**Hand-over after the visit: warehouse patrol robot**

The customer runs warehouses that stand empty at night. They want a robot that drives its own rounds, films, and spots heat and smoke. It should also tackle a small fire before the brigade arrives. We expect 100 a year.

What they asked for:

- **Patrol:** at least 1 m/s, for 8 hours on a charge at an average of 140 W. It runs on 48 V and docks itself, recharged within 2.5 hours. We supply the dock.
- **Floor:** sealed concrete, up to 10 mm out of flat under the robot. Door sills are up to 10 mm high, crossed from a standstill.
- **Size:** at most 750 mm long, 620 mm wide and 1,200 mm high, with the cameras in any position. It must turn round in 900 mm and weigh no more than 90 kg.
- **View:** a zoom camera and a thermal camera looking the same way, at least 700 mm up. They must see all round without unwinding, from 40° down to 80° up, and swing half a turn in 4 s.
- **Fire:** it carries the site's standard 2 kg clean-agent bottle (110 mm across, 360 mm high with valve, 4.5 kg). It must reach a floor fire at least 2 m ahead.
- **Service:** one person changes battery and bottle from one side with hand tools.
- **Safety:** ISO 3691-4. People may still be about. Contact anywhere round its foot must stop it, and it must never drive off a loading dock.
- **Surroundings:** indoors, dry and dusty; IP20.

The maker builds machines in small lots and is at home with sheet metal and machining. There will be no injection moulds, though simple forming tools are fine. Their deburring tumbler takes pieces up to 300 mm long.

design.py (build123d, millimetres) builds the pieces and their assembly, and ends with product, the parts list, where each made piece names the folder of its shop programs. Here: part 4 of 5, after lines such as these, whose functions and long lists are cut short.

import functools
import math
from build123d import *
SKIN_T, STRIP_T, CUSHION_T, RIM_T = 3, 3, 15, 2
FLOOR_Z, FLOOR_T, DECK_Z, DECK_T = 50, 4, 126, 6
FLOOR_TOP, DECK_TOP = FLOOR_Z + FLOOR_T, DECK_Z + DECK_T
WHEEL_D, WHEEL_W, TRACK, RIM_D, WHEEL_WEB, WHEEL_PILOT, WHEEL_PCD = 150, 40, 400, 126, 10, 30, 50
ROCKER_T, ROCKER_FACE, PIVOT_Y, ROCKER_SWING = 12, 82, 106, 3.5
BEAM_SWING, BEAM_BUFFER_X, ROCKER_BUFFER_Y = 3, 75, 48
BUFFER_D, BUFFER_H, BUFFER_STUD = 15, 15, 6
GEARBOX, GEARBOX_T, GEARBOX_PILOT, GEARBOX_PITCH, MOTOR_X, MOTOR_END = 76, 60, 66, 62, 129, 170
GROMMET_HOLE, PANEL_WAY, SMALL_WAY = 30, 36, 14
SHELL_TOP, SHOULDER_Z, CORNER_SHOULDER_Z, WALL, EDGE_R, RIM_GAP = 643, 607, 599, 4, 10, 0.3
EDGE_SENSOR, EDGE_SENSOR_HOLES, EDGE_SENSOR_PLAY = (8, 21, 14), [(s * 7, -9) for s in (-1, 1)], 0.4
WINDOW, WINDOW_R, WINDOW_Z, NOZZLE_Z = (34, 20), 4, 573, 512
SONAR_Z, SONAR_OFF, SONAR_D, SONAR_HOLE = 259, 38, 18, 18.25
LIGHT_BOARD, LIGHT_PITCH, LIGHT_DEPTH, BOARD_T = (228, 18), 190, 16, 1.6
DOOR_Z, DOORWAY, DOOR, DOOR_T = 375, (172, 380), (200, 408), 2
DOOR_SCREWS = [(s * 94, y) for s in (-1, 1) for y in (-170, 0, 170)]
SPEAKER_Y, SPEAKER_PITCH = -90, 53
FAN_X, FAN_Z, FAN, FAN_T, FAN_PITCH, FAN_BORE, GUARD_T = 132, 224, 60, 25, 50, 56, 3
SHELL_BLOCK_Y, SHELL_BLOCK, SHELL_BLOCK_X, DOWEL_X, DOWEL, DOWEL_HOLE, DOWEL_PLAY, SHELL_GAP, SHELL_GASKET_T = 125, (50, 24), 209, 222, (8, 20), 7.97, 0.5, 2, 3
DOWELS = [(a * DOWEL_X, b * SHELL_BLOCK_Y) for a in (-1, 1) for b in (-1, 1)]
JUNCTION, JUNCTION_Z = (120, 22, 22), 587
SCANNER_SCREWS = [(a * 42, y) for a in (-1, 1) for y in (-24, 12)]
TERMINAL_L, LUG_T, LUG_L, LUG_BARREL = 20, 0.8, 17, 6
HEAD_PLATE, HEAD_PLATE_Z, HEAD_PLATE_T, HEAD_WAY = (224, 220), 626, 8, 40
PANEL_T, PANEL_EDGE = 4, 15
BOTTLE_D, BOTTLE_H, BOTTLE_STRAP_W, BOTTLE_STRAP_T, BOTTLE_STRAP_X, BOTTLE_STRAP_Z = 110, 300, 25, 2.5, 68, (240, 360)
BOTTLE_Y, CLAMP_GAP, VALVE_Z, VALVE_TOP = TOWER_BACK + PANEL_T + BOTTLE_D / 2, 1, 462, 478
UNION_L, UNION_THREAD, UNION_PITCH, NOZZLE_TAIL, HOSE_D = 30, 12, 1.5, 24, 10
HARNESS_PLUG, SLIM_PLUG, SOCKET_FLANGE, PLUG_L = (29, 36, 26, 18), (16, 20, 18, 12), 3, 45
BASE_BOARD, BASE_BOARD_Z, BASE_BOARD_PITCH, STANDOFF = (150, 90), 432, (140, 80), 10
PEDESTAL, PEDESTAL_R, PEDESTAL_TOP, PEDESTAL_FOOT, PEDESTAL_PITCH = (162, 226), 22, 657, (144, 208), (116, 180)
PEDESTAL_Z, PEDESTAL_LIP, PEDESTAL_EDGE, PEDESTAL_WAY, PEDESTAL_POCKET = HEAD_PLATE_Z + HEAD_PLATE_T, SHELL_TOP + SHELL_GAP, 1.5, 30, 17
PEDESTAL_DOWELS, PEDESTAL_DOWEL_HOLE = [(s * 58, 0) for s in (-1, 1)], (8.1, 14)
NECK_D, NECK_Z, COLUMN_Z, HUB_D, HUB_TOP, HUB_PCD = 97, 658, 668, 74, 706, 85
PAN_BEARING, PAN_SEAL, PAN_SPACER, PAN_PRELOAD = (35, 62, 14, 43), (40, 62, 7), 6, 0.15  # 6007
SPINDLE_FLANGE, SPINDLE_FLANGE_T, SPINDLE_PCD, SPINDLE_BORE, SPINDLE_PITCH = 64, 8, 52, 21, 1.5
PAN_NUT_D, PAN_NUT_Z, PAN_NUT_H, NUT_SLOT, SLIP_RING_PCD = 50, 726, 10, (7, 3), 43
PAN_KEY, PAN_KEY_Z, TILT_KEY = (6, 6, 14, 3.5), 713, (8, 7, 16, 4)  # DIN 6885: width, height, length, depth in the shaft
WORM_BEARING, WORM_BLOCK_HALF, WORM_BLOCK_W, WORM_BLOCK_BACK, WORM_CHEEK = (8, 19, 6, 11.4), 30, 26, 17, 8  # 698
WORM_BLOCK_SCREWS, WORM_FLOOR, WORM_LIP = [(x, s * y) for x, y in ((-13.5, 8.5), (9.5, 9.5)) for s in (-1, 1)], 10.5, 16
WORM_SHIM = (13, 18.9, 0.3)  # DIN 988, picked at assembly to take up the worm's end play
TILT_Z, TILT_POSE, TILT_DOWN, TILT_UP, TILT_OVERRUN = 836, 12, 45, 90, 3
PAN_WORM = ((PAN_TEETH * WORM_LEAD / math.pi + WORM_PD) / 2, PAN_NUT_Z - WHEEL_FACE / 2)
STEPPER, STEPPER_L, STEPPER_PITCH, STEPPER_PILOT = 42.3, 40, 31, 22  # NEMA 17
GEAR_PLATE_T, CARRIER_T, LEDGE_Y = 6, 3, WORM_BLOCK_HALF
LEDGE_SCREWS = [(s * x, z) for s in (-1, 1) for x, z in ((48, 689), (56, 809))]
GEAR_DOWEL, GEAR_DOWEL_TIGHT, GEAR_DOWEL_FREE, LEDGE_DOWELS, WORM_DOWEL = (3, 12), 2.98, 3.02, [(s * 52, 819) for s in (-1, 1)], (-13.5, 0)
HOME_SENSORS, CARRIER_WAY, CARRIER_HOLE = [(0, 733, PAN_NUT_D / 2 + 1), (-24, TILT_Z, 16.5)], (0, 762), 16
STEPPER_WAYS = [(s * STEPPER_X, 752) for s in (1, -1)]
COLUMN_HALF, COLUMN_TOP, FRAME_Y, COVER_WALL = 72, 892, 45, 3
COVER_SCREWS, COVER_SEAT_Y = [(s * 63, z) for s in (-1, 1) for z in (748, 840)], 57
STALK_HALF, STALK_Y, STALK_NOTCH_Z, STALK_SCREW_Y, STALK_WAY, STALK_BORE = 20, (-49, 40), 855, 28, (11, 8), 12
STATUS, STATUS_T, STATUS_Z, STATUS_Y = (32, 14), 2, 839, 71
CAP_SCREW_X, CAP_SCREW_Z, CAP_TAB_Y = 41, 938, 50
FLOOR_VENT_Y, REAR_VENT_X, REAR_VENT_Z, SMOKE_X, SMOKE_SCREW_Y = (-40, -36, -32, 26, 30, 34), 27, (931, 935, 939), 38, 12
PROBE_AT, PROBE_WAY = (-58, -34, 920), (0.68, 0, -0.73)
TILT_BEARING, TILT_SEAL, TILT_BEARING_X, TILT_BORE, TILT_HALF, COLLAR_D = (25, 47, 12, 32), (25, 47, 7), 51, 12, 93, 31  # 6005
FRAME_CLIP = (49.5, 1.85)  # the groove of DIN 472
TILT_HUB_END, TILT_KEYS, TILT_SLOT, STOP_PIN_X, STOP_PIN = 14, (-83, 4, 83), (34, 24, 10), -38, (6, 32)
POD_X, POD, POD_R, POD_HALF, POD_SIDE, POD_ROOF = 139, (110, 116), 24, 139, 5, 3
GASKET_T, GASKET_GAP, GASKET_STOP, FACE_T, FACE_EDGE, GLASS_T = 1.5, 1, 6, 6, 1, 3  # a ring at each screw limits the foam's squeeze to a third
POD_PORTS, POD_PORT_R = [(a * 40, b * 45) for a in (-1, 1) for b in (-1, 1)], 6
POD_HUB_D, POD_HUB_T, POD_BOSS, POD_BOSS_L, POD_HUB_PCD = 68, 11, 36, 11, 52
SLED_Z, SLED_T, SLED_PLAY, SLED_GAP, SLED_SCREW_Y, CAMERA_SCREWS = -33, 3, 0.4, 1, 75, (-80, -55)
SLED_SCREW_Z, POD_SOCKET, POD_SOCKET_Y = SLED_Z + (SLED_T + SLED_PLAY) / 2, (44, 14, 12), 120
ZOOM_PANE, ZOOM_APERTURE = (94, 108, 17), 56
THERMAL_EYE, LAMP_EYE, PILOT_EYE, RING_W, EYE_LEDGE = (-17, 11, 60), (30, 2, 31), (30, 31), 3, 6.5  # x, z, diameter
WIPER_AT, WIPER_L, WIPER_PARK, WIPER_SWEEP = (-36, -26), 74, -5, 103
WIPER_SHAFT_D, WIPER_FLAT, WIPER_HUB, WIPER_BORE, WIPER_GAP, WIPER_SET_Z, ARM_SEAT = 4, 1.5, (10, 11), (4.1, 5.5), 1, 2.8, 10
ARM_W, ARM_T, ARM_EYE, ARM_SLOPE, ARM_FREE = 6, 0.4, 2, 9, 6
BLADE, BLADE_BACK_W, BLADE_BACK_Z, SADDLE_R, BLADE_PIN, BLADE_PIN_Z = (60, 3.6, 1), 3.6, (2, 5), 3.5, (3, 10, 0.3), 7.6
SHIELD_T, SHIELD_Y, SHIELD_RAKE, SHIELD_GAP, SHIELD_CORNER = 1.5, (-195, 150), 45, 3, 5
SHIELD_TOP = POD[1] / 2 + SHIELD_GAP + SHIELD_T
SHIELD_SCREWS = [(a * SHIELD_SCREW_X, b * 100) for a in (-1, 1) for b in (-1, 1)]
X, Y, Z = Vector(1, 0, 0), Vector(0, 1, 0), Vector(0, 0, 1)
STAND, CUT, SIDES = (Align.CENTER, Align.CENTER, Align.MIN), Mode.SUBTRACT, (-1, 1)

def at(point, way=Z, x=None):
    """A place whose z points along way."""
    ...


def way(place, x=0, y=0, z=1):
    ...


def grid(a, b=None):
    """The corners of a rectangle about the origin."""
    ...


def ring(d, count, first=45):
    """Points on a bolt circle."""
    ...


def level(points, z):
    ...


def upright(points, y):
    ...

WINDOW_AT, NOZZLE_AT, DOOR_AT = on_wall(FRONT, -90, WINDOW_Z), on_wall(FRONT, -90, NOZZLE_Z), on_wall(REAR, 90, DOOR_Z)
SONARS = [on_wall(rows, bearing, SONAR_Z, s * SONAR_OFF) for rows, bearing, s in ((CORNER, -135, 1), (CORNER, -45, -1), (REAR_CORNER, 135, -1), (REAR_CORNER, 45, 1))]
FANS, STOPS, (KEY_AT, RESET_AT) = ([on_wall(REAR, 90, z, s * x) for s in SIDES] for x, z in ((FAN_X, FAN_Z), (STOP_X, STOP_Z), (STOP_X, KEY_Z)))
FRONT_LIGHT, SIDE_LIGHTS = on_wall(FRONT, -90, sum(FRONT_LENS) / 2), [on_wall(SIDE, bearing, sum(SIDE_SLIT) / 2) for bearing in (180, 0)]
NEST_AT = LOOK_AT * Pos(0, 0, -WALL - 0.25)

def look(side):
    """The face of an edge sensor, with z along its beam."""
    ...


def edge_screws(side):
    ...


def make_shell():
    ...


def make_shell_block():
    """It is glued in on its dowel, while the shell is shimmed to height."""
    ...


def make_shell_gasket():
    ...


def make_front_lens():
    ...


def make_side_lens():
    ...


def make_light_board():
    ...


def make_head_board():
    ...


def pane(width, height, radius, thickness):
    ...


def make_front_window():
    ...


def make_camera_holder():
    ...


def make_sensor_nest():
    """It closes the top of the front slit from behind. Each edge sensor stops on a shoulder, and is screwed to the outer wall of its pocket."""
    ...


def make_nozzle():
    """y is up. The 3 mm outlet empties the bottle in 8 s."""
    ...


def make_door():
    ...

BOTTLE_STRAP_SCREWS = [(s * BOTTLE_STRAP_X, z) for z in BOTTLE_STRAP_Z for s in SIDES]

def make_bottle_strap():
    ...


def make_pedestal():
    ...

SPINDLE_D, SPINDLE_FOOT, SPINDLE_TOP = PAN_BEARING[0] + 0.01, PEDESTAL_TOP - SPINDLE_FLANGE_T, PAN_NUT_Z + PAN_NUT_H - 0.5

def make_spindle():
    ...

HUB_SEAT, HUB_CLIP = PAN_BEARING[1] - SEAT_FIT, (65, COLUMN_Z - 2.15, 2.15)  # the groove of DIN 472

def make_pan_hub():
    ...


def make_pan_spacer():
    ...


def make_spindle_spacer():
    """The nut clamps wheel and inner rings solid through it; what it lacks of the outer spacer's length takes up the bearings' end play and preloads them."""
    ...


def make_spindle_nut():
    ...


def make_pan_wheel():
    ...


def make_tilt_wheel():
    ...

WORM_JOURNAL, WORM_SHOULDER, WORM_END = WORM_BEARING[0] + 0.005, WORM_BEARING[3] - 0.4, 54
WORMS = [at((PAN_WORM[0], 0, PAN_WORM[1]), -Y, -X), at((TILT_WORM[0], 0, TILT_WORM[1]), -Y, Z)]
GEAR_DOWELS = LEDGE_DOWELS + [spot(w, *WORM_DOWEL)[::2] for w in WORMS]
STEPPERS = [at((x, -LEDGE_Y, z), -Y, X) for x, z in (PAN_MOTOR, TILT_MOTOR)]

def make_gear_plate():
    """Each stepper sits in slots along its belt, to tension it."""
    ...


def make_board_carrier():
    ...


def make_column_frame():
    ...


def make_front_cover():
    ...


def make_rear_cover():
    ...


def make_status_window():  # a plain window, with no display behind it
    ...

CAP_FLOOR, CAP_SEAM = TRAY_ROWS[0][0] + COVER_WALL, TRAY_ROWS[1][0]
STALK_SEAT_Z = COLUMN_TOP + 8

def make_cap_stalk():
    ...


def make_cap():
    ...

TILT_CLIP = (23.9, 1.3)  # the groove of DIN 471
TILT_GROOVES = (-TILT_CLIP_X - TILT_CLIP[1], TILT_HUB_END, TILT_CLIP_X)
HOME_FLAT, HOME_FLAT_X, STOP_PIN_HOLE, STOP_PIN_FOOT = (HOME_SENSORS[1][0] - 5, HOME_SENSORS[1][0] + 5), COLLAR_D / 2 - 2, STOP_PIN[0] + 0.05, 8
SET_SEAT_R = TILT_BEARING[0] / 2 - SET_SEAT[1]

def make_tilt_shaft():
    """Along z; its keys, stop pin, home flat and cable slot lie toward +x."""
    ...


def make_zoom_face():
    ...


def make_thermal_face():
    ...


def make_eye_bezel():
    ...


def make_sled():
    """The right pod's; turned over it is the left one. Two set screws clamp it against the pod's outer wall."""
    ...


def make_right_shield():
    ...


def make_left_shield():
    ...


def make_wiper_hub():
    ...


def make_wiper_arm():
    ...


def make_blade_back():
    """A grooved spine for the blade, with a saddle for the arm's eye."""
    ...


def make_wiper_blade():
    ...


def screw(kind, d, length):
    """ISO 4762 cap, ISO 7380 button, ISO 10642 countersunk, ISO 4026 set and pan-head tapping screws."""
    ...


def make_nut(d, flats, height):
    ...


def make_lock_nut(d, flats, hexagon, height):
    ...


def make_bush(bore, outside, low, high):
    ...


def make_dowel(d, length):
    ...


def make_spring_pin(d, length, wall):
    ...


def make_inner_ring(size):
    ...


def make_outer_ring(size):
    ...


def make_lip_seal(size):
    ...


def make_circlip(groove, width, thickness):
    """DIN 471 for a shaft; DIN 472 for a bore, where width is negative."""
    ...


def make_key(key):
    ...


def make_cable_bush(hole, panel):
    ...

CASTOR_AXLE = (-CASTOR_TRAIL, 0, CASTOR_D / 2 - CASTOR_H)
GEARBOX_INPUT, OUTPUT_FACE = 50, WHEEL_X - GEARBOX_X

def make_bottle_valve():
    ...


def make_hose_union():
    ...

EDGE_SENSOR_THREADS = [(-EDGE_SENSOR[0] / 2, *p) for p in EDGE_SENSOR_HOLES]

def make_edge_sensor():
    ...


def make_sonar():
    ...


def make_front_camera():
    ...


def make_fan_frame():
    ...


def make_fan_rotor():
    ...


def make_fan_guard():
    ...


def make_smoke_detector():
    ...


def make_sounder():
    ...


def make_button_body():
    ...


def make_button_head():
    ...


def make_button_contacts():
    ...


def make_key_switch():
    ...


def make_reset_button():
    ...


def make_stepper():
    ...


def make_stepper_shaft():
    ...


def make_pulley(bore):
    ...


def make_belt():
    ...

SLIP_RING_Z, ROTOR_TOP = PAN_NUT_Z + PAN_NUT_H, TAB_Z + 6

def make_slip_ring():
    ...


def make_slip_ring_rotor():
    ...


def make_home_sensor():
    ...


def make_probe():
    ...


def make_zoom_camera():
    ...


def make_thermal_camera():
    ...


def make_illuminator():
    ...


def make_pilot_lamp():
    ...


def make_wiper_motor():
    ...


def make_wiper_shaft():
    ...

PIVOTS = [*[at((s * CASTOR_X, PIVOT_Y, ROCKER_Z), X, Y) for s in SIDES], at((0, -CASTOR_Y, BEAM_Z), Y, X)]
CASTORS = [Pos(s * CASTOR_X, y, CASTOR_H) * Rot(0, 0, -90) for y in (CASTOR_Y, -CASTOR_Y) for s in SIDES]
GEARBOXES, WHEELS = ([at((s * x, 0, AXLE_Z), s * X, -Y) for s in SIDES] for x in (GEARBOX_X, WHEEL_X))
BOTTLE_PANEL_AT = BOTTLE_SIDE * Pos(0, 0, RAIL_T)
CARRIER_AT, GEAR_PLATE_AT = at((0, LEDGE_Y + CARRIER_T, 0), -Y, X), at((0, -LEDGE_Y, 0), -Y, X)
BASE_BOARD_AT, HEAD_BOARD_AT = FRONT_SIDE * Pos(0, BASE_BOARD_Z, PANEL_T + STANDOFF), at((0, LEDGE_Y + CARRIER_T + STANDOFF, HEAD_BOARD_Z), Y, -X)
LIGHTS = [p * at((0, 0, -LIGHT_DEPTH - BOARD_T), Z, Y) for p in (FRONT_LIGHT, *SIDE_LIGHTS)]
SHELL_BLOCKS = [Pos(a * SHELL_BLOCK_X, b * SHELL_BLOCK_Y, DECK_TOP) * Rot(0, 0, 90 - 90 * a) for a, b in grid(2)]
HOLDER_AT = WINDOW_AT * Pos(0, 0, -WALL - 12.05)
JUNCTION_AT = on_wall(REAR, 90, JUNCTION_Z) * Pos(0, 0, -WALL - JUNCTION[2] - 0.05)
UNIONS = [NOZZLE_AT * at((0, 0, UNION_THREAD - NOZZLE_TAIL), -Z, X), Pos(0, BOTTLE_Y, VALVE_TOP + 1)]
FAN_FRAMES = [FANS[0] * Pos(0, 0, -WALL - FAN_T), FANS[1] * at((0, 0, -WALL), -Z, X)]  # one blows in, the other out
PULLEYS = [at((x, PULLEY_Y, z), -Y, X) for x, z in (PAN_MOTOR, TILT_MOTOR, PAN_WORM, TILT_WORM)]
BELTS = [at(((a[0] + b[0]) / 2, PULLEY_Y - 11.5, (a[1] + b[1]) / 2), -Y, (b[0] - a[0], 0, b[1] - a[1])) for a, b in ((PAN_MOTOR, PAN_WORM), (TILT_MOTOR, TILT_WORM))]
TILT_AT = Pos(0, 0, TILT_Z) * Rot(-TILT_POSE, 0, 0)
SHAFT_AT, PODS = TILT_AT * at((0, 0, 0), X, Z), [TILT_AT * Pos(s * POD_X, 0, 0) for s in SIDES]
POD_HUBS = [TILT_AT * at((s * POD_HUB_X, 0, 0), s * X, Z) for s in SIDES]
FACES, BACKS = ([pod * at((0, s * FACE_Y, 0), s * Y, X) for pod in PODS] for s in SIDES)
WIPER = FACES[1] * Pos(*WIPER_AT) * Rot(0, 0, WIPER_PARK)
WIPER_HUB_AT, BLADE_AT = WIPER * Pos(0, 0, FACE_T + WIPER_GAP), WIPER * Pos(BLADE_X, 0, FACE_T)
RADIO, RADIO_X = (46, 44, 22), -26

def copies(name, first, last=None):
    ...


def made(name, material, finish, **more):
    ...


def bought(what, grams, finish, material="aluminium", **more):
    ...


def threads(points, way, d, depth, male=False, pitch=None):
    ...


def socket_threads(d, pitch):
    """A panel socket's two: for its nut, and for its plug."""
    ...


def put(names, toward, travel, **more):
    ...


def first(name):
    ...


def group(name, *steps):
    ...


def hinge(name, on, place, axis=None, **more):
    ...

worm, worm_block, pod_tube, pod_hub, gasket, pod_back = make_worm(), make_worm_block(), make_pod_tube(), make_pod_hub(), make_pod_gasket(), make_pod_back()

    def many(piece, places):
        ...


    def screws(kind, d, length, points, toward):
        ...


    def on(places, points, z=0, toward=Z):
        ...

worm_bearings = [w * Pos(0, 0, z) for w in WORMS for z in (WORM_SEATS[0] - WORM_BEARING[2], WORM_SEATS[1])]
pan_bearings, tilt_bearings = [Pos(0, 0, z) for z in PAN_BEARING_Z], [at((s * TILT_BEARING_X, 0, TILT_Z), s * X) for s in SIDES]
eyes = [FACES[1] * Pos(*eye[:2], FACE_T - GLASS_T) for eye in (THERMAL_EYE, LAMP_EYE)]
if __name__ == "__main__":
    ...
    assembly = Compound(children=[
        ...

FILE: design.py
        Pos(0, BOTTLE_Y, DECK_TOP) * make_bottle_valve(),  # Extinguisher valve-1
        *many(make_bottle_strap(), [BOTTLE_PANEL_AT * Pos(0, z, PANEL_T) for z in BOTTLE_STRAP_Z]),  # Bottle strap
        *many(screw("button", 4, 8), on([BOTTLE_PANEL_AT], BOTTLE_STRAP_SCREWS, PANEL_T + CLAMP_GAP + BOTTLE_STRAP_T)),  # Bottle strap screw
        *many(make_hose_union(), UNIONS),  # Hose union
        Location() * make_shell(),  # Shell-1
        *many(make_shell_block(), SHELL_BLOCKS),  # Shell block
        *many(make_dowel(*DOWEL), [Pos(*p, DECK_Z) for p in DOWELS]),  # Shell dowel
        Pos(0, 0, SHELL_TOP) * make_shell_gasket(),  # Shell gasket-1
        JUNCTION_AT * pane(*JUNCTION[:2], 2, JUNCTION[2]),  # Junction block-1
        FRONT_LIGHT * at((0, 0, 0), X, Y) * make_front_lens(),  # Front lens-1
        *many(make_side_lens(), [p * at((0, 0, 0), X, Y) for p in SIDE_LIGHTS]),  # Side lens
        *many(make_light_board(), LIGHTS),  # Light board
        *many(screw("button", 3, 8), on(LIGHTS, [(s * LIGHT_PITCH / 2, 0) for s in SIDES], 0, -Z)),  # Light board screw
        WINDOW_AT * Pos(0, 0, -WALL) * make_front_window(),  # Front window-1
        HOLDER_AT * make_camera_holder(),  # Camera holder-1
        HOLDER_AT * make_front_camera(),  # Front camera-1
        *many(screw("tapping", 2.9, 9.5), on([HOLDER_AT], [(s * (WINDOW[0] / 2 + 4), 0) for s in SIDES], -3, -Z)),  # Front camera screw
        NEST_AT * make_sensor_nest(),  # Sensor nest-1
        *many(make_edge_sensor(), [look(s) for s in SIDES]),  # Edge sensor
        *many(screw("button", 3, 8), [p for s in SIDES for p in edge_screws(s)]),  # Edge sensor screw
        NOZZLE_AT * make_nozzle(),  # Nozzle-1
        NOZZLE_AT * Pos(0, 0, -WALL - 6) * make_nut(12, 18, 6),  # Nozzle nut-1
        *many(make_sonar(), SONARS),  # Ultrasonic sensor
        *many(make_nut(SONAR_D, 24, 4), [p * at((0, 0, -WALL - 0.05), -Z, X) for p in SONARS]),  # Sensor nut
        *many(make_fan_frame(), FAN_FRAMES),  # Fan frame
        *many(make_fan_rotor(), FAN_FRAMES),  # Fan rotor
        *many(make_fan_guard(), FANS),  # Fan guard
        *many(screw("button", 4, 40), on(FANS, grid(FAN_PITCH), GUARD_T)),  # Fan screw
        *many(make_lock_nut(4, 7, 3.2, 5), on(FANS, grid(FAN_PITCH), -WALL - FAN_T, -Z)),  # Fan nut
        *many(make_button_body(), STOPS),  # Stop button body
        *many(make_button_head(), STOPS),  # Stop button head
        *many(make_button_contacts(), STOPS),  # Stop button contacts
        *many(make_bush(22, 29, -WALL - 6, -WALL), [*STOPS, KEY_AT, RESET_AT]),  # Button nut
        KEY_AT * make_key_switch(),  # Key switch-1
        RESET_AT * make_reset_button(),  # Reset button-1
        *many(make_bush(4, 5, -WALL, 0), on([DOOR_AT], DOOR_SCREWS)),  # Door insert
        DOOR_AT * make_door(),  # Door-1
        *many(screw("button", 4, 6), on([DOOR_AT], DOOR_SCREWS, DOOR_T)),  # Door screw
        DOOR_AT * at((0, SPEAKER_Y, 0), -Z, X) * make_sounder(),  # Alarm sounder-1
        *many(screw("button", 3, 6), on([DOOR_AT * Pos(0, SPEAKER_Y)], grid(SPEAKER_PITCH), DOOR_T)),  # Sounder screw
        Location() * make_pedestal(),  # Pedestal-1
        *many(make_dowel(*DOWEL), [Pos(*p, HEAD_PLATE_Z) for p in PEDESTAL_DOWELS]),  # Pedestal dowel
        *screws("cap", 8, 30, level(grid(*PEDESTAL_PITCH), PEDESTAL_TOP), Z),  # Pedestal screw
        Location() * make_spindle(),  # Spindle-1
        *screws("cap", 5, 16, level(ring(SPINDLE_PCD, 4), PEDESTAL_Z + 6), -Z),  # Spindle screw
        Location() * make_pan_hub(),  # Pan hub-1
        *screws("cap", 4, 16, level(ring(HUB_PCD, 4), NECK_Z + 4.5), -Z),  # Pan hub screw
        *many(make_inner_ring(PAN_BEARING), pan_bearings),  # Pan inner ring
        *many(make_outer_ring(PAN_BEARING), pan_bearings),  # Pan outer ring
        Pos(0, 0, COLUMN_Z + PAN_BEARING[2]) * make_pan_spacer(),  # Pan spacer-1
        Pos(0, 0, COLUMN_Z + PAN_BEARING[2]) * make_spindle_spacer(),  # Spindle spacer-1
        Pos(0, 0, COLUMN_Z - 2) * make_circlip(HUB_CLIP[0], -5.5, 2),  # Pan circlip-1
        Pos(0, 0, NECK_Z) * make_lip_seal(PAN_SEAL),  # Pan seal-1
        at((PAN_BEARING[0] / 2 - PAN_KEY[3], 0, PAN_KEY_Z), X, Z) * make_key(PAN_KEY),  # Pan key-1
        at((0, 0, PAN_WORM[1]), -Z, X) * make_pan_wheel(),  # Pan wheel-1
        Pos(0, 0, PAN_NUT_Z) * make_spindle_nut(),  # Spindle nut-1
        Pos(0, 0, SLIP_RING_Z) * make_slip_ring(),  # Slip ring-1
        Pos(0, 0, SLIP_RING_Z) * make_slip_ring_rotor(),  # Slip ring rotor-1
        *screws("button", 3, 10, level(ring(SLIP_RING_PCD, 3, 30), SLIP_RING_Z + 3), Z),  # Slip ring screw
        Location() * make_column_frame(),  # Column frame-1
        GEAR_PLATE_AT * make_gear_plate(),  # Gear plate-1
        *screws("cap", 4, 12, upright(LEDGE_SCREWS, -LEDGE_Y - GEAR_PLATE_T), -Y),  # Gear plate screw
        *many(make_dowel(*GEAR_DOWEL), [at(p, Y) for p in upright(GEAR_DOWELS, -LEDGE_Y - GEAR_PLATE_T)]),  # Gear dowel
        *many(worm_block, WORMS),  # Worm block
        *many(screw("cap", 3, 12), on(WORMS, WORM_BLOCK_SCREWS, WORM_BLOCK_HALF + GEAR_PLATE_T)),  # Worm block screw
        *many(worm, WORMS),  # Worm
        *many(make_bush(*WORM_SHIM[:2], -WORM_SHIM[2], 0), worm_bearings[::2]),  # Worm shim
        *many(make_inner_ring(WORM_BEARING), worm_bearings),  # Worm inner ring
        *many(make_outer_ring(WORM_BEARING), worm_bearings),  # Worm outer ring
        *many(make_stepper(), STEPPERS),  # Stepper
        *many(make_stepper_shaft(), STEPPERS),  # Stepper shaft
        *many(screw("cap", 3, 10), on(STEPPERS, grid(STEPPER_PITCH), GEAR_PLATE_T)),  # Stepper screw
        *many(make_pulley(5), PULLEYS[:2]),  # Motor pulley
        *many(make_pulley(WORM_BEARING[0] + 0.02), PULLEYS[2:]),  # Worm pulley
        *many(screw("set", 3, 4), [p * at((r + 4, 0, 3.5), X) for p, r in zip(PULLEYS, (2, 2, WORM_JOURNAL / 2, WORM_JOURNAL / 2))]),  # Pulley screw
        *many(make_belt(), BELTS),  # Belt
        CARRIER_AT * make_board_carrier(),  # Board carrier-1
        *many(make_cable_bush(CARRIER_HOLE, CARRIER_T), on([CARRIER_AT], [CARRIER_WAY, *STEPPER_WAYS], 0, -Z)),  # Carrier bush
        *screws("cap", 4, 10, upright(LEDGE_SCREWS, LEDGE_Y + CARRIER_T), Y),  # Carrier screw
        *many(make_home_sensor(), [at((x, y, z), Y) for x, z, y in HOME_SENSORS]),  # Home sensor
        *many(make_nut(5, 8, 2.7), [at((x, LEDGE_Y + CARRIER_T, z), Y, X) for x, z, _ in HOME_SENSORS]),  # Home sensor nut
        HEAD_BOARD_AT * make_head_board(),  # Head board-1
        Location() * make_front_cover(),  # Front cover-1
        Rot(0, 0, 180) * make_rear_cover(),  # Rear cover-1
        *many(screw("cap", 4, 20), [at(p, s * Y) for s in SIDES for p in upright(COVER_SCREWS, s * COVER_SEAT_Y)]),  # Cover screw
        at((0, -STATUS_Y, STATUS_Z), -Y, X) * make_status_window(),  # Status window-1
        Location() * make_cap_stalk(),  # Cap stalk-1
        *screws("cap", 4, 16, [(0, s * STALK_SCREW_Y, STALK_SEAT_Z) for s in SIDES], Z),  # Stalk screw
        Pos(RADIO_X, 0, CAP_FLOOR) * pane(*RADIO[:2], 4, RADIO[2]),  # Radio-1
        at(PROBE_AT, PROBE_WAY) * make_probe(),  # Air probe-1
        Pos(SMOKE_X, 0, CAP_FLOOR) * make_smoke_detector(),  # Smoke detector-1
        *screws("button", 3, 8, [(SMOKE_X, s * SMOKE_SCREW_Y, CAP_FLOOR - COVER_WALL) for s in SIDES], -Z),  # Detector screw
        Location() * make_cap(),  # Cap-1
        *many(screw("tapping", 2.9, 9.5), [at((k * CAP_SCREW_X, s * (CAP_TAB_Y + 3), CAP_SCREW_Z), s * Y) for s in SIDES for k in SIDES]),  # Cap screw
        SHAFT_AT * make_tilt_shaft(),  # Tilt shaft-1
        SHAFT_AT * make_tilt_wheel(),  # Tilt wheel-1
        *many(make_key(TILT_KEY), [SHAFT_AT * at((TILT_BEARING[0] / 2 - TILT_KEY[3], 0, z), X, Z) for z in TILT_KEYS]),  # Tilt key
        *many(make_circlip(TILT_CLIP[0], 3, 1.2), [SHAFT_AT * Pos(0, 0, z + 0.1 * (z < 0)) for z in TILT_GROOVES]),  # Tilt circlip
        SHAFT_AT * at((STOP_PIN_FOOT, 0, STOP_PIN_X), X) * make_bush(0, STOP_PIN[0], 0, STOP_PIN[1]),  # Stop pin-1
        *many(make_circlip(FRAME_CLIP[0], -4.4, 1.75), [p * Pos(0, 0, -1.75) for p in tilt_bearings]),  # Frame circlip
        *many(make_inner_ring(TILT_BEARING), tilt_bearings),  # Tilt inner ring
        *many(make_outer_ring(TILT_BEARING), tilt_bearings),  # Tilt outer ring
        *many(make_lip_seal(TILT_SEAL), [at((s * COLUMN_HALF, 0, TILT_Z), -s * X) for s in SIDES]),  # Tilt seal
        *many(pod_hub, POD_HUBS),  # Pod hub
        *many(screw("cap", 4, 12), on(POD_HUBS, ring(POD_HUB_PCD, 4), 5, -Z)),  # Pod hub screw
        *many(screw("set", 5, 20), [p * at((-SET_SEAT_R - 20, 0, POD_HUB_T / 2), -X) for p in POD_HUBS]),  # Pod set screw
        *many(pod_tube, [PODS[0] * Rot(0, 0, 180), PODS[1]]),  # Pod tube
        *many(gasket, [pod * at((0, s * POD_HALF + GASKET_T * (s > 0), 0), -Y, X) for s in SIDES for pod in PODS]),  # Pod gasket
        *many(make_bush(3.1, GASKET_STOP, -GASKET_GAP, 0), on(FACES + BACKS, POD_PORTS)),  # Gasket stop
        FACES[0] * make_zoom_face(),  # Zoom face-1
        FACES[1] * make_thermal_face(),  # Thermal face-1
        *many(pod_back, BACKS),  # Pod back
        *many(screw("sunk", 3, 12), on(FACES[:1], POD_PORTS, FACE_T - GLASS_T)),  # Zoom face screw
        *many(screw("cap", 3, 12), on(FACES[1:] + BACKS, POD_PORTS, FACE_T - 3.2)),  # Pod screw
        FACES[0] * Pos(0, 0, FACE_T - GLASS_T) * pane(*ZOOM_PANE, GLASS_T),  # Zoom pane-1
        FACES[1] * Pos(0, 0, FACE_T - GLASS_T) * make_eye_bezel(),  # Eye bezel-1
        eyes[0] * make_bush(0, THERMAL_EYE[2] - 2 * RING_W - 1, 0, GLASS_T),  # Thermal pane-1
        eyes[1] * make_bush(0, LAMP_EYE[2] - 2 * RING_W - 1, 0, GLASS_T),  # Lamp pane-1
        FACES[1] * Pos(*PILOT_EYE, FACE_T) * make_pilot_lamp(),  # Daylight sensor-1
        WIPER * make_wiper_motor(),  # Wiper motor-1
        WIPER * make_wiper_shaft(),  # Wiper shaft-1
        WIPER_HUB_AT * make_wiper_hub(),  # Wiper hub-1
        WIPER_HUB_AT * at((-WIPER_FLAT - 4, 0, WIPER_SET_Z), -X) * screw("set", 3, 4),  # Wiper set screw-1
        WIPER * Pos(0, 0, FACE_T) * make_wiper_arm(),  # Wiper arm-1
        WIPER_HUB_AT * Pos(0, 0, ARM_SEAT + ARM_T) * screw("button", 3, 4),  # Wiper arm screw-1
        BLADE_AT * make_blade_back(),  # Blade back-1
        BLADE_AT * at((0, -BLADE_PIN[1] / 2, BLADE_PIN_Z), Y) * make_spring_pin(*BLADE_PIN),  # Blade pin-1
        BLADE_AT * Rot(90, 0, 0) * make_wiper_blade(),  # Wiper blade-1
        *many(make_sled(), [PODS[0] * Pos(0, 0, SLED_Z + SLED_T) * Rot(0, 180, 0), PODS[1] * Pos(0, 0, SLED_Z)]),  # Sled
        *many(screw("set", 3, 6), [pod * at((-s * POD[0] / 2, k * SLED_SCREW_Y, SLED_SCREW_Z), -s * X) for s, pod in zip(SIDES, PODS) for k in SIDES]),  # Sled screw
        *many(pane(*POD_SOCKET[:2], 1, POD_SOCKET[2]), [pod * Pos(0, POD_SOCKET_Y, SLED_Z + SLED_T) for pod in PODS]),  # Pod socket
        PODS[0] * make_zoom_camera(),  # Zoom camera-1
        PODS[1] * make_thermal_camera(),  # Thermal camera-1
        PODS[1] * make_illuminator(),  # Illuminator-1
        *many(screw("button", 3, 8), [PODS[k] * at((x, y, SLED_Z), -Z) for k, x in ((0, 0), (1, THERMAL_EYE[0]), (1, LAMP_EYE[0])) for y in CAMERA_SCREWS]),  # Camera screw
        PODS[0] * make_left_shield(),  # Left shield-1
        PODS[1] * make_right_shield(),  # Right shield-1
        *many(make_bush(3.2, 6, 0, SHIELD_GAP), on(PODS, SHIELD_SCREWS, POD[1] / 2)),  # Shield spacer
        *many(screw("button", 3, 10), on(PODS, SHIELD_SCREWS, SHIELD_TOP)),  # Shield screw
    ])

    ALU, SHEET_ALU, STEEL, WHITE, BLACK = "aluminium 6061-T6", "aluminium 5052-H32", "mild steel S235", "#f2f2f0 paint", "#17171c paint"
    GEAR_MOTOR = "right-angle gear motor: brushless servo 48 V 200 W 3000 rpm, spring brake 24 V 7 W on a plug of its own, 2500-line encoder, 20:1 gearbox"
    CASTOR = "swivel castor with grey rubber wheel 63 x 22, plate 60 x 60, 83 high, 50 kg"
    NEMA = "hybrid stepper motor NEMA 17, 40 long, 5 mm D shaft, 1.2 A, 0.42 N m"
    STOP_BUTTON = "emergency stop button 22 mm, 40 mm head, twist release, 2 NC"
    AXIAL_FAN = "fan with brushless motor, 60 x 60 x 25, 12 V 2 W, 38 m3/h"
    SLIP_RING = "capsule slip ring 22 mm, 18 ways, 24 V 2 A a way, Ethernet, with driving tab"
    WIPER_MOTOR = "wiper gear motor 16 mm, 12 V 2 W, 15 rpm, 0.2 N m, 4 mm D shaft, with its own reversing driver and end switches"
    EXTINGUISHER = "clean-agent fire extinguisher 2 kg with solenoid valve 12 V 8 W and gauge"
    PANEL_SOCKET = "circular panel socket 29 mm, 26 ways, 5 A, keyed, with nut"
    SLIM_SOCKET = "screened circular panel socket M16 x 0.75, 19 ways, 3 A, keyed, with nut"

    # Screws in metal go in with medium threadlocker, and so does the spindle nut. The worms run in grease.
    standard = {
        "ISO4762 M3x10": ["Stepper screw"], "ISO4762 M3x12": ["Worm block screw", "Pod screw"], "ISO4762 M4x10": ["Carrier screw"], "ISO4762 M4x12": ["Gear plate screw", "Pod hub screw"],
        "ISO4762 M4x16": ["Pan hub screw", "Stalk screw"], "ISO4762 M4x20": ["Cover screw"], "ISO4762 M4x25": ["Contact screw"], "ISO4762 M5x16": ["Spindle screw"], "ISO4762 M5x30": ["Contact block screw"],
        "ISO4762 M6x8": ["Castor screw"], "ISO4762 M6x20": ["Wheel screw"], "ISO4762 M6x25": ["Gearbox screw"], "ISO4762 M8x30": ["Pedestal screw"],
        "ISO7380 M3x4": ["Wiper arm screw"], "ISO7380 M3x6": ["Board screw", "Sounder screw"], "ISO7380 M3x8": ["Drop sensor screw", "Edge sensor screw", "Light board screw", "Detector screw", "Camera screw"], "ISO7380 M3x10": ["Slip ring screw", "Shield screw"],
        "ISO7380 M4x6": ["Unit screw", "Door screw", "Terminal screw"], "ISO7380 M4x8": ["Wheel cover screw", "Liner screw", "Keeper screw", "Bottle strap screw", "Bottle panel screw"], "ISO7380 M4x10": ["Rocker plate screw"], "ISO7380 M4x40": ["Fan screw"],
        "ISO7380 M5x10": ["Panel screw", "Scanner screw", "Scanner bracket screw"], "ISO7380 M5x12": ["Deck screw"], "ISO7380 M5x20": ["Guide screw"], "ISO7380 M6x16": ["Seat screw"], "ISO7380 M8x20": ["Post screw"],
        "ISO10642 M3x12": ["Zoom face screw"], "ISO10642 M6x20": ["Beam seat screw"], "ISO10642 M8x25": ["Head plate screw"],
        "ISO4026 M3x4": ["Pulley screw", "Wiper set screw"], "ISO4026 M3x6": ["Sled screw"], "ISO4026 M5x20": ["Pod set screw"], "TAPPING 2.9x9.5": ["Front camera screw", "Cap screw"], "ISO10511 M4": ["Fan nut"], "ISO4035 M12x1.5": ["Nozzle nut"], "ISO4035 M5x0.5": ["Home sensor nut"],
        "INSERT M4x4": ["Door insert"], "ISO2338 3x12": ["Gear dowel"], "ISO2338 5x10": ["Deck dowel"], "ISO2338 6x32": ["Stop pin"], "ISO2338 8x20": ["Shell dowel", "Pedestal dowel"],
        "BEARING 6202": ["Pivot inner ring", "Pivot outer ring"], "BEARING 6005": ["Tilt inner ring", "Tilt outer ring"], "BEARING 698": ["Worm inner ring", "Worm outer ring"],
    }
    pieces = {
        **{n: v for name in ("Floor plate", "Rib", "Cross rib", "Front rim", "Rear rim", "Rocker plate", "Rocker", "Castor beam", "Castor pad", "Wheel cover", "Battery keeper", "Bottle strap", "Bottle rail", "Scanner bracket", "Nose shelf")
           for n, v in made(name, STEEL, BLACK).items()},
        **{n: v for name in ("Bearing seat", "Wheel hub", "Head plate", "Pan spacer", "Worm block", "Gear plate", "Eye bezel") for n, v in made(name, ALU, "aluminium").items()},
        **{n: v for name in ("Computer panel", "Drive panel", "Front panel", "Bottle panel", "Board carrier", "Sled") for n, v in made(name, SHEET_ALU, "aluminium").items()},
        **{n: v for name in ("Pedestal", "Column frame", "Pod hub", "Pod back", "Zoom face") for n, v in made(name, ALU, WHITE).items()},
        **{n: v for name in ("Door", "Left shield", "Right shield") for n, v in made(name, SHEET_ALU, WHITE).items()},
        **{n: v for name in ("Front cover", "Rear cover", "Cap stalk", "Cap") for n, v in made(name, "PA12", WHITE).items()},
        **made("Camera holder", "PA12", "black plastic"), **made("Sensor nest", "PA12", "black plastic"), **made("Beam guide", "acetal (POM)", "black plastic"), **made("Guide shim", "stainless steel 304", "stainless steel"),
        **made("Wiper hub", "stainless steel 303", "stainless steel"), **made("Wiper arm", "stainless spring steel 301", "stainless steel", flexible=True), **made("Blade back", "PA12", "white plastic"),
        **{n: v for name in ("Front skin", "Rear skin", "Wiper blade") for n, v in made(name, "rubber EPDM", "#17171c rubber").items()},
        **{n: v for name in ("Front cushion", "Rear cushion", "Pod gasket", "Shell gasket") for n, v in made(name, "foam", "#17171c rubber").items()},
        **{n: v for name in ("Base board", "Head board", "Light board") for n, v in made(name, "FR4", "green").items()},
        **made("Thermal face", ALU, BLACK),
        **{n: v for name in ("Front lens", "Side lens") for n, v in made(name, "acrylic", "#8c1c26 plastic").items()},
        **{n: v for name in ("Pan wheel", "Tilt wheel") for n, v in made(name, "phosphor bronze", "bronze").items()},
        **{n: v for name in ("Pivot pin", "Tilt shaft", "Spindle spacer") for n, v in made(name, "steel C45", "blackened steel").items()},
        **made("Worm", "steel C45", "ground steel"),
        **made("Spindle", "steel C45", "blackened steel", threads=threads([(0, 0, PAN_NUT_Z + 1)], Z, PAN_BEARING[0], SPINDLE_TOP - PAN_NUT_Z - 1, True, SPINDLE_PITCH)),
        **made("Spindle nut", "steel C45", "blackened steel", threads=threads([(0, 0, 0)], Z, PAN_BEARING[0], PAN_NUT_H, False, SPINDLE_PITCH)),
        **made("Deck", SHEET_ALU, "#7c1822 paint"), **made("Slot liner", SHEET_ALU, "#463638 paint"), **made("Tyre", "rubber NR", "black rubber"),
        **made("Shell", "ABS V0", WHITE), **made("Shell block", "ABS", "white plastic"), **made("Front window", "acrylic", "#2a2228 plastic"), **made("Status window", "acrylic", "#77776f plastic"),
        **made("Nozzle", "stainless steel 303", "stainless steel", threads=threads([(0, 0, -NOZZLE_TAIL)], Z, 12, NOZZLE_TAIL - 2.7, True, UNION_PITCH)),
        **made("Contact block", "acetal (POM)", "black plastic"), **made("Charging contact", "brass C360", "nickel"),
        **made("Post", "aluminium 6063-T6", "aluminium"), **made("Pod tube", "aluminium 6063-T6", WHITE), **made("Pan hub", ALU, "#6e6e68 paint"),
        **{name: {"bought": size} for size, names in standard.items() for name in names},
        "Pan inner ring": bought("ball bearing 6007-2RS, 35 x 62 x 14", 50, "steel", "bearing steel"),
        "Pan outer ring": bought("ball bearing 6007-2RS, 35 x 62 x 14", 105, "steel", "bearing steel"),
        "Pan seal": bought("rotary shaft seal 40 x 62 x 7, type A, nbr", 24, "black rubber", "rubber"),
        "Tilt seal": bought("rotary shaft seal 25 x 47 x 7, type A, nbr", 16, "black rubber", "rubber"),
        "Pivot circlip": bought("circlip for a 15 mm shaft, DIN 471", 0.7, "blackened steel", "spring steel"),
        "Tilt circlip": bought("circlip for a 25 mm shaft, DIN 471", 1.8, "blackened steel", "spring steel"),
        "Pan circlip": bought("circlip for a 62 mm bore, DIN 472", 11, "blackened steel", "spring steel"),
        "Frame circlip": bought("circlip for a 47 mm bore, DIN 472", 7, "blackened steel", "spring steel"),
        "Blade pin": bought("slotted spring pin ISO 13337 3 x 10, light duty, stainless", 0.2, "stainless steel", "stainless spring steel"),
        "Pan key": bought("parallel key DIN6885 A 6 x 6 x 14, steel C45", 3.6, "steel", "steel"),
        "Tilt key": bought("parallel key DIN6885 A 8 x 7 x 16, steel C45", 6.3, "steel", "steel"),
        "Slot nut": bought("T-nut M5 with spring ball, for an 8 mm slot", 9, "zinc steel", "steel", threads=threads([(0, 0, -0.6)], -Z, 5, 5.9)),
        "Standoff": bought("hexagon standoff M3 x 10, male-female, 5.5 across flats, brass", 2, "brass", "brass", threads=threads([(0, 0, 0)], -Z, 3, 6, True) + threads([(0, 0, STANDOFF)], -Z, 3, 7)),
        "Terminal post": bought("hexagon standoff M4 x 20, male-female, 7 across flats, brass", 7, "brass", "brass", threads=threads([(0, 0, 0)], -Z, 4, 6, True) + threads([(0, 0, TERMINAL_L)], -Z, 4, 7)),
        "Ring lug": bought("crimp ring lug M4, 2.5 mm2, tinned copper", 1.5, "nickel", "copper"),
        "Worm shim": bought("shim ring 13 x 19 x 0.3, steel, DIN 988", 0.4, "steel", "steel"), "Gasket stop": bought("shim ring 3 x 6 x 1, steel, DIN 988", 0.2, "steel", "steel"),
        "Shield spacer": bought("spacer sleeve 3.2 x 6 x 3, aluminium", 0.2, "aluminium"),
        "Buffer": bought("rubber buffer 15 x 15 M4, stud 6 mm", 7, "black rubber", "rubber", threads=threads([(0, 0, 0)], -Z, 4, BUFFER_STUD, True)),
        **{name: bought(f"rubber grommet for a {hole} mm hole, {hole} x {hole - 4}, {panel} mm panel", grams, "black rubber", "rubber", flexible=True) for name, hole, panel, grams in (
            ("Grommet", GROMMET_HOLE, DECK_T, 3), ("Panel grommet", PANEL_WAY, PANEL_T, 3))},
        **{name: bought(f"push-in cable bush with a barb, for a {hole} mm hole in {plate} mm plate", 1, "black rubber", "rubber") for name, hole, plate in (
            ("Cable bush", SMALL_WAY, FLOOR_T), ("Rim bush", SMALL_WAY, RIM_T), ("Carrier bush", CARRIER_HOLE, CARRIER_T))},
        "Castor plate": bought(CASTOR, 86, "zinc steel", "zinc steel"), "Castor fork": bought(CASTOR, 115, "zinc steel", "zinc steel"), "Castor wheel": bought(CASTOR, 60, "grey", "rubber"),
        "Gearbox": bought(GEAR_MOTOR, 1250, "aluminium", threads=threads(level(grid(GEARBOX_PITCH), 0), -Z, 6, 14)),
        "Gearbox output": bought(GEAR_MOTOR, 450, "steel", "steel", threads=threads(level(ring(WHEEL_PCD, 6, 0), OUTPUT_FACE), -Z, 6, 14)),
        "Wheel motor": bought(GEAR_MOTOR, 1400, "black paint"),
        "Front switch strip": bought("two-channel safety switch strip 40 x 3, self-adhesive, cut to 1040", 150, "black rubber", "rubber"),
        "Rear switch strip": bought("two-channel safety switch strip 40 x 3, self-adhesive, cut to 1040", 150, "black rubber", "rubber"),
        "Floor light": bought("blue LED module 64 x 12, 12 V 1 W, self-adhesive", 6, "#4a5cff plastic", "PC"),
        "Drop sensor": bought("infrared time-of-flight distance sensor, 30 to 1000 mm, with switching output, 24 V 0.3 W", 12, "black plastic", "ABS"),
        "Edge sensor": bought("miniature laser time-of-flight sensor 8 x 21 x 14, class 1, to 3 m, with a switching window, 24 V 0.5 W", 10, "black plastic", "ABS", threads=threads(EDGE_SENSOR_THREADS, X, 3, EDGE_SENSOR[0])),
        "Laser scanner": bought("2D safety laser scanner, 180 deg, 25 m, 24 V 6 W, Ethernet, with two pairs of field-select inputs and two safety outputs", 650, "#101828 plastic", "PC", threads=threads(level(SCANNER_SCREWS, 0), Z, 5, 9)),
        "Battery": bought("LiFePO4 battery pack 48 V 25 Ah, with protection board, charge gauge on CAN, thermistor, 60 A fuse, and a charging port with 20 A fuse that closes when it senses the dock", 12000, "#28406e paint", "steel"),
        "Computer": bought("fanless computer 24 V 25 W, CAN, with inertial unit", 1100, "dark grey paint"),
        "Network hub": bought("Ethernet hub, 5 ports, one with PoE, 12 V 3 W", 220, "blue paint", "steel"),
        "Safety relay": bought("programmable safety relay 24 V 5 W, 15 ms: 24 inputs, speed monitor for two encoders, 12 safe solid-state outputs 1 A, two of them two-pole with fast turn-off for brakes, 4 relay outputs 6 A", 450, "yellow plastic", "PA6"),
        "Servo drive": bought("servo drive 48 V, 10 A, 25 A peak, CAN, with two-channel safe torque off (STO), logic supply input, slow-down input and encoder output", 300, "black paint"),
        "Drive contactor": bought("DC contactor 48 V 50 A, coil 24 V, with mirror contact and a through terminal for minus", 240, "grey plastic", "PA6"),
        "Precharge relay": bought("precharge relay 48 V 5 A, coil 24 V, with a 22 ohm 25 W resistor and its thermal fuse", 70, "aluminium"),
        "Main relay": bought("battery relay 48 V 50 A with 40 A fuse, a 7.5 A fused tap and a 2 A fuse for the key", 240, "grey plastic", "PA6"),
        "Fuse block": bought("fuse block, 8 ways, with common feed and minus bar, and mini blade fuses 32 V: three of 1 A, three of 2 A, two of 3 A", 90, "black plastic", "PA6"),
        "Converter 24 V": bought("DC converter 48 V to 24 V 10 A", 260, "aluminium"), "Converter 12 V": bought("DC converter 24 V to 12 V 5 A", 220, "aluminium"),
        "Extinguisher bottle": bought(EXTINGUISHER, 3900, "red paint", "steel"), "Extinguisher valve": bought(EXTINGUISHER, 550, "brass", "brass", threads=threads([(0, 0, VALVE_TOP - DECK_TOP + 1)], Z, 12, UNION_THREAD, True, UNION_PITCH)),
        "Hose union": bought("swivel union M12 x 1.5 with 60 degree sealing cone, DIN 3863, crimped on a 10 mm extinguisher hose, 25 bar", 28, "brass", "brass", threads=threads([(0, 0, 0)], Z, 12, UNION_THREAD, False, UNION_PITCH)),
        "Keeper pad": bought("self-adhesive foam pad 60 x 20 x 3", 0.6, "black rubber", "foam"),
        "Harness socket": bought(PANEL_SOCKET, 22, "black plastic", "PA6", threads=socket_threads(HARNESS_PLUG[0], 1.5)),
        "Socket nut": bought(PANEL_SOCKET, 3, "black plastic", "PA6", threads=threads([(0, 0, 0)], Z, HARNESS_PLUG[0], 5, False, 1.5)),
        "Harness plug": bought("circular cable plug 29 mm, 26 ways, 5 A, keyed, with cable clamp", 36, "blue plastic", "PA6", threads=threads([(0, 0, 0)], Z, HARNESS_PLUG[0], 12, False, 1.5)),
        "Slim socket": bought(SLIM_SOCKET, 20, "nickel", "zinc", threads=socket_threads(SLIM_PLUG[0], 0.75)),
        "Slim socket nut": bought(SLIM_SOCKET, 4, "nickel", "zinc", threads=threads([(0, 0, 0)], Z, SLIM_PLUG[0], 4, False, 0.75)),
        "Slim plug": bought("screened circular cable plug M16 x 0.75, 19 ways, 3 A, keyed, with cable clamp", 35, "nickel", "zinc", threads=threads([(0, 0, 0)], Z, SLIM_PLUG[0], 12, False, 0.75)),
        "Pod socket": bought("terminal block with five keyed sockets, JST PH for the supply and JST GH for the rest, on an adhesive pad", 6, "grey plastic", "PA6"),
        "Junction block": bought("spring terminal block, 40 ways, on an adhesive base", 55, "grey plastic", "PA6"),
        "Front camera": bought("network camera module, wide angle, PoE 48 V 2 W", 20, "black plastic", "ABS"),
        "Ultrasonic sensor": bought("ultrasonic sensor M18 x 1, 12 V 0.3 W", 14, "#e8e4e4 plastic", "ABS", threads=threads([(0, 0, -0.5)], -Z, SONAR_D, 21.5, True, 1)),
        "Sensor nut": bought("sensor nut M18 x 1, 24 across flats", 2, "black plastic", "pa6", threads=threads([(0, 0, 0)], Z, SONAR_D, 4, False, 1)),
        "Fan frame": bought(AXIAL_FAN, 38, "black plastic", "pbt, glass-filled"), "Fan rotor": bought(AXIAL_FAN, 26, "dark grey plastic", "pbt, glass-filled"),
        "Fan guard": bought("finger guard 60 x 60 with filter mat", 8, "white plastic", "ABS"),
        "Smoke detector": bought("optical smoke detector module, I2C, 5 V 0.05 W", 18, "white plastic", "ABS", threads=threads([(0, s * SMOKE_SCREW_Y, 0) for s in SIDES], Z, 3, 7)),
        "Alarm sounder": bought("voice alarm sounder 66 x 66, 12 V 3 W", 140, "black paint", "steel", threads=threads(level(grid(SPEAKER_PITCH), 0), Z, 3, 4)),
        "Stop button body": bought(STOP_BUTTON, 14, "yellow plastic", "pa6", threads=threads([(0, 0, -0.5)], -Z, 22, 12.5, True, 1.5)),
        "Stop button head": bought(STOP_BUTTON, 14, "red plastic", "pa6"), "Stop button contacts": bought(STOP_BUTTON, 28, "grey plastic", "pa6"),
        "Button nut": bought("fixing ring M22 x 1.5 for panel buttons", 4, "grey plastic", "pa6", threads=threads([(0, 0, -WALL)], -Z, 22, 6, False, 1.5)),
        "Key switch": bought("key switch 22 mm, off, on and brake release, two poles, 48 V 2 A", 45, "chrome", "zinc", threads=threads([(0, 0, -0.5)], -Z, 22, 12.5, True, 1.5)),
        "Reset button": bought("flush push button 22 mm, 1 NO, 24 V 2 A", 25, "blue plastic", "pa6", threads=threads([(0, 0, -0.5)], -Z, 22, 12.5, True, 1.5)),
        "Stepper": bought(NEMA, 280, "black paint", "laminated steel", threads=threads(level(grid(STEPPER_PITCH), 0), -Z, 3, 4.5)), "Stepper shaft": bought(NEMA, 5, "ground steel", "stainless steel 303"),
        "Motor pulley": bought("timing pulley GT2, 20 teeth, 6 mm belt, bore 5", 6, "aluminium", threads=threads([(2.5, 0, 3.5)], X, 3, 5.5)),
        "Worm pulley": bought("timing pulley GT2, 20 teeth, 6 mm belt, bore 8", 5, "aluminium", threads=threads([(4, 0, 3.5)], X, 3, 4)),
        "Belt": bought("timing belt round-tooth 2 mm, 6 wide, endless, 128 long, 64 teeth", 1, "black rubber", "rubber", flexible=True),
        "Slip ring": bought(SLIP_RING, 40, "black plastic", "PA6"), "Slip ring rotor": bought(SLIP_RING, 12, "grey plastic", "PA6"),
        "Home sensor": bought("inductive sensor M5 x 0.5, NPN, 1.5 mm range, 24 V 0.2 W", 5, "stainless steel", "stainless steel", threads=threads([(0, 0, 0)], Z, 5, 26, True, 0.5)),
        "Radio": bought("Wi-Fi and 4G router module, 3 Ethernet ports on JST GH sockets, inner aerials, 12 V 4 W, on an adhesive pad", 60, "grey plastic", "ABS"),
        "Air probe": bought("air temperature and humidity probe, I2C, 5 V 0.05 W", 12, "black plastic", "PA6"),
        "Zoom pane": bought("clear toughened glass 94 x 108 x 3, anti-reflection coated, with a black border", 74, "#141416 plastic", "glass"),
        "Thermal pane": bought("germanium window 53 x 3, carbon coated", 35, "#141416 plastic", "glass"), "Lamp pane": bought("infrared pass glass 24 x 3", 3, "#141416 plastic", "glass"),
        "Daylight sensor": bought("daylight sensor M8, 12 V 0.05 W", 5, "#4a4a30 plastic", "PC", threads=threads([(0, 0, 0)], -Z, 8, 16, True)),
        "Wiper motor": bought(WIPER_MOTOR, 32, "steel", "steel", threads=threads([(0, 0, 0)], Z, 8, FACE_T, True)), "Wiper shaft": bought(WIPER_MOTOR, 1, "steel", "steel"),
        "Zoom camera": bought("network zoom camera block, 1920 x 1080, 30x, 12 V 5 W", 330, "black paint", threads=threads([(0, y, SLED_Z + SLED_T) for y in CAMERA_SCREWS], Z, 3, 6)),
        "Thermal camera": bought("network thermal camera core, 640 x 512, with a trigger output, 12 V 3 W", 260, "black paint", threads=threads([(THERMAL_EYE[0], y, SLED_Z + SLED_T) for y in CAMERA_SCREWS], Z, 3, 6)),
        "Illuminator": bought("infrared illuminator 850 nm, with driver and an input for a daylight sensor, 12 V 3 W", 90, "black paint", threads=threads([(LAMP_EYE[0], y, SLED_Z + SLED_T) for y in CAMERA_SCREWS], Z, 3, 6)),
    }

    HANDS, AXES, CORNERS = ("left", "right"), ("pan", "tilt"), ("left rear", "right rear", "left front", "right front")
    pair = lambda name, k: copies(name, 2 * k - 1, 2 * k)
    four = lambda name, k: copies(name, 4 * k - 3, 4 * k)
    castor = lambda k: [f"Castor pad-{k}", f"Castor plate-{k}", *four("Castor screw", k)]
    pivot = lambda k: [f"Pivot pin-{k}", *pair("Pivot inner ring", k), *pair("Pivot circlip", k)]
    one = lambda *names: [f"{name}-1" for name in names]
    every = lambda **counts: [c for name, count in counts.items() for c in copies(name.replace("_", " "), count)]
    bodies = {
        "chassis": ["Floor plate-1"],
        **{f"{hand} rocker": [f"Rocker-{k}", f"Gearbox-{k}", f"Wheel motor-{k}", *four("Gearbox screw", k), *castor(k), *pivot(k)] for k, hand in enumerate(HANDS, 1)},
        **{f"{hand} wheel": [f"Gearbox output-{k}", f"Wheel hub-{k}", f"Tyre-{k}", *copies("Wheel screw", 6 * k - 5, 6 * k)] for k, hand in enumerate(HANDS, 1)},
        "beam": ["Castor beam-1", *castor(3), *castor(4), *pivot(3)],
        **{f"{corner} fork": [f"Castor fork-{k}"] for k, corner in enumerate(CORNERS, 1)},
        **{f"{corner} castor": [f"Castor wheel-{k}"] for k, corner in enumerate(CORNERS, 1)},
        "pan": [*one("Column frame", "Pan hub", "Pan spacer", "Pan circlip", "Pan seal", "Slip ring rotor", "Gear plate", "Board carrier", "Head board", "Front cover", "Rear cover", "Status window", "Cap stalk", "Cap", "Radio", "Air probe", "Smoke detector"),
                *every(Pan_hub_screw=4, Pan_outer_ring=2, Gear_plate_screw=4, Worm_block=2, Worm_block_screw=8, Worm_shim=2, Worm_outer_ring=4, Stepper=2, Stepper_screw=8, Belt=2, Carrier_screw=4, Home_sensor=2, Home_sensor_nut=2,
                       Cover_screw=8, Stalk_screw=2, Cap_screw=4, Frame_circlip=2, Tilt_outer_ring=2, Tilt_seal=2, Carrier_bush=3, Gear_dowel=4, Detector_screw=2), *four("Standoff", 2), *four("Board screw", 2)],
        **{f"{axis} worm": [f"Worm-{k}", f"Worm pulley-{k}", f"Pulley screw-{k + 2}", *pair("Worm inner ring", k)] for k, axis in enumerate(AXES, 1)},
        **{f"{axis} rotor": [f"Stepper shaft-{k}", f"Motor pulley-{k}", f"Pulley screw-{k}"] for k, axis in enumerate(AXES, 1)},
        "tilt": [*one("Tilt shaft", "Tilt wheel", "Stop pin", "Zoom face", "Thermal face", "Zoom pane", "Eye bezel", "Thermal pane", "Lamp pane", "Daylight sensor", "Wiper motor", "Zoom camera", "Thermal camera", "Illuminator", "Left shield", "Right shield"),
                 *every(Tilt_key=3, Tilt_circlip=3, Tilt_inner_ring=2, Pod_hub=2, Pod_hub_screw=8, Pod_set_screw=2, Pod_tube=2, Pod_gasket=4, Gasket_stop=16, Pod_back=2, Zoom_face_screw=4, Pod_screw=12, Sled=2, Sled_screw=4, Pod_socket=2, Camera_screw=6, Shield_spacer=8, Shield_screw=8)],
        "wiper": one("Wiper shaft", "Wiper hub", "Wiper set screw", "Wiper arm", "Wiper arm screw", "Blade back", "Blade pin", "Wiper blade"),
        "intake fan": ["Fan rotor-1"], "exhaust fan": ["Fan rotor-2"],
        **{f"{hand} stop": [f"Stop button head-{k}"] for k, hand in enumerate(reversed(HANDS), 1)},
    }

    joins = [
        # MIG fillet welds, stitched along the rims
        *[["Floor plate-1", name, "weld"] for name in ("Rib-1", "Rib-2", "Cross rib-1", "Front rim-1", "Rear rim-1")],
        ["Nose shelf-1", "Front rim-1", "weld"], ["Nose shelf-1", "Cross rib-1", "weld"],
        ["Cross rib-1", "Front rim-1", "weld"], ["Rocker-1", "Castor pad-1", "weld"], ["Rocker-2", "Castor pad-2", "weld"], ["Castor beam-1", "Castor pad-3", "weld"], ["Castor beam-1", "Castor pad-4", "weld"],
        ["Front rim-1", "Rear rim-1", "weld"],  # MIG butt welds at both sides, over the rims' whole height, dressed flush under the cushions
        *[[f"{end} {a}-1", f"{end} {b}-1", "glue"] for end in ("Front", "Rear") for a, b in (("cushion", "rim"), ("switch strip", "cushion"), ("switch strip", "skin"))],
        *[[name, "Floor plate-1", "glue"] for name in copies("Floor light", 5)],
        *[[name, wall, "snap"] for kind, count, wall in (("Grommet", 6, "Deck-1"), ("Panel grommet", 2, "Front panel-1"), ("Carrier bush", 3, "Board carrier-1")) for name in copies(kind, count)],
        *[[f"Cable bush-{k}", wall, "snap"] for k, wall in enumerate(("Cross rib-1", "Cross rib-1", "Floor plate-1"), 1)],
        ["Panel grommet-3", "Drive panel-1", "snap"], *[[name, "Computer panel-1", "snap"] for name in copies("Panel grommet", 4, 5)], ["Rim bush-1", "Front rim-1", "snap"], ["Rim bush-2", "Rear rim-1", "snap"],
        *[[f"Deck dowel-{k}", f"Rib-{k}", "press"] for k in (1, 2)],
        *[[f"Pivot pin-{k}", name, "press"] for k, name in enumerate(("Rocker-1", "Rocker-2", "Castor beam-1"), 1)],
        *[j for k in range(1, 7) for j in ([f"Pivot outer ring-{k}", f"Bearing seat-{k}", "press"], [f"Pivot inner ring-{k}", f"Pivot pin-{(k + 1) // 2}", "press"], [f"Pivot circlip-{k}", f"Pivot pin-{(k + 1) // 2}", "snap"])],
        *[[f"Tyre-{k}", f"Wheel hub-{k}", "overmould"] for k in (1, 2)],
        *[[name, "Shell-1", "glue"] for name in (*copies("Shell block", 4), *copies("Side lens", 2), *one("Front lens", "Camera holder", "Sensor nest", "Shell gasket", "Junction block"))],
        ["Front window-1", "Camera holder-1", "glue"], *[[name, "Deck-1", "press"] for name in copies("Shell dowel", 4)],
        *[[name, "Head plate-1", "press"] for name in copies("Pedestal dowel", 2)], *[[f"Gear dowel-{k}", name, "press"] for k, name in enumerate(("Column frame-1", "Column frame-1", *copies("Worm block", 2)), 1)],
        # The knurled inserts are melted in with a hot tip
        *[[name, "Shell-1", "press"] for name in copies("Door insert", 6)],
        *[j for k in (1, 2) for j in ([f"Pan outer ring-{k}", "Pan hub-1", "press"], [f"Pan inner ring-{k}", "Spindle-1", "press"], [f"Tilt outer ring-{k}", "Column frame-1", "press"],
                                      [f"Tilt inner ring-{k}", "Tilt shaft-1", "press"], [f"Tilt seal-{k}", "Column frame-1", "press"])],
        *[j for k in range(1, 5) for j in ([f"Worm outer ring-{k}", f"Worm block-{(k + 1) // 2}", "press"], [f"Worm inner ring-{k}", f"Worm-{(k + 1) // 2}", "press"])],
        ["Pan seal-1", "Pan hub-1", "press"], ["Pan circlip-1", "Pan hub-1", "snap"], *[[name, "Tilt shaft-1", "snap"] for name in copies("Tilt circlip", 3)],
        *[[name, "Column frame-1", "snap"] for name in copies("Frame circlip", 2)],
        ["Stop pin-1", "Tilt shaft-1", "glue"], ["Status window-1", "Front cover-1", "glue"], ["Radio-1", "Cap stalk-1", "glue"], ["Air probe-1", "Cap stalk-1", "glue"], ["Zoom pane-1", "Zoom face-1", "glue"],
        *[[name, "Thermal face-1", "glue"] for name in one("Eye bezel", "Thermal pane", "Lamp pane")],
        *[[name, "Extinguisher bottle-1", "clamp"] for name in (*copies("Bottle strap", 2), "Bottle panel-1")], ["Keeper pad-1", "Battery keeper-1", "glue"],
        ["Blade pin-1", "Blade back-1", "press"], ["Wiper blade-1", "Blade back-1", "glue"], *[[f"Pod socket-{k}", f"Sled-{k}", "glue"] for k in (1, 2)],
    ]

    joints = [
        *[hinge(f"{hand} rocker", "chassis", p, range=[-ROCKER_SWING, ROCKER_SWING], holds_by="load") for hand, p in zip(HANDS, PIVOTS)],
        hinge("beam", "chassis", PIVOTS[2], range=[-BEAM_SWING, BEAM_SWING], holds_by="load"),
        *[hinge(f"{hand} wheel", f"{hand} rocker", p, X) for hand, p in zip(HANDS, WHEELS)],
        *[hinge(f"{corner} fork", carrier, p) for corner, carrier, p in zip(CORNERS, ("left rocker", "right rocker", "beam", "beam"), CASTORS)],
        *[hinge(f"{corner} castor", f"{corner} fork", p * Pos(*CASTOR_AXLE), X) for corner, p in zip(CORNERS, CASTORS)],
        hinge("pan", "chassis", Pos(0, 0, COLUMN_Z)),
        hinge("tilt", "pan", TILT_AT, -X, range=[-TILT_DOWN - TILT_POSE, TILT_UP - TILT_POSE]),
        *[hinge(f"{axis} {part}", "pan", p, Y) for part, places in (("worm", WORMS), ("rotor", STEPPERS)) for axis, p in zip(AXES, places)],
        hinge("wiper", "tilt", WIPER, range=[0, WIPER_SWEEP]),
        *[hinge(name, "chassis", p * Pos(0, 0, -WALL - FAN_T / 2)) for name, p in zip(("intake fan", "exhaust fan"), FANS)],
        *[{**hinge(f"{hand} stop", "chassis", p, way(p, z=-1), range=[0, 5], holds_by=[f"Stop button body-{k}", f"Stop button head-{k}"]), "type": "slide"} for k, (hand, p) in enumerate(zip(reversed(HANDS), STOPS), 1)],
    ]

    def pivot_steps(k):
        axis, steps = Vector(way(PIVOTS[k - 1])), []
        for n, s in zip((2 * k - 1, 2 * k), SIDES):
            steps += [group(f"seat {n}", first(f"Bearing seat-{n}"), put([f"Pivot outer ring-{n}", f"Pivot inner ring-{n}"], s * axis, 15)), put(f"@seat {n}", s * axis, 25), put(f"Pivot circlip-{n}", s * axis, 6)]
        return [put(f"Pivot pin-{k}", axis, 40), *steps]

    def castor_steps(k):
        return [put([f"Castor {part}-{k}" for part in ("plate", "fork", "wheel")], -Z, 20), put(four("Castor screw", k), -Z, 12)]

    def rocker_group(k, out):
        return group(f"rocker {k}", first(f"Rocker-{k}"), put(f"Castor pad-{k}", -Z, 10), *pivot_steps(k), *castor_steps(k),
                     put([f"Gearbox-{k}", f"Gearbox output-{k}", f"Wheel motor-{k}"], -out, 35), put(four("Gearbox screw", k), out, 30),
                     # The tyre is pressed and cured on its hub in a mould
                     group(f"wheel {k}", first(f"Wheel hub-{k}"), {"put": [f"Tyre-{k}"], "in_place": "poured"}), put(f"@wheel {k}", out, 20), put(copies("Wheel screw", 6 * k - 5, 6 * k), out, 55),
                     group(f"plate {k}", first(f"Rocker plate-{k}"), put(pair("Buffer", k), Z, 10)), put(f"@plate {k}", -Z, 25), put(four("Seat screw", k), -Z, 20))

    def panel_steps(k, name, out, units, unit_screws, *more):
        return [group(name, first(f"{name}-1"), put(units, out, 10), put(unit_screws, out, 10), *more), put(f"@{name}", out, 60), put(four("Panel screw", k), out, 15)]

    def light_steps(k, name):
        inward = -Vector(way(LIGHTS[k - 1]))
        return [group(f"light {k}", first(name), put(f"Light board-{k}", inward, 8), put(pair("Light board screw", k), inward, 12)), put(f"@light {k}", inward, 20)]
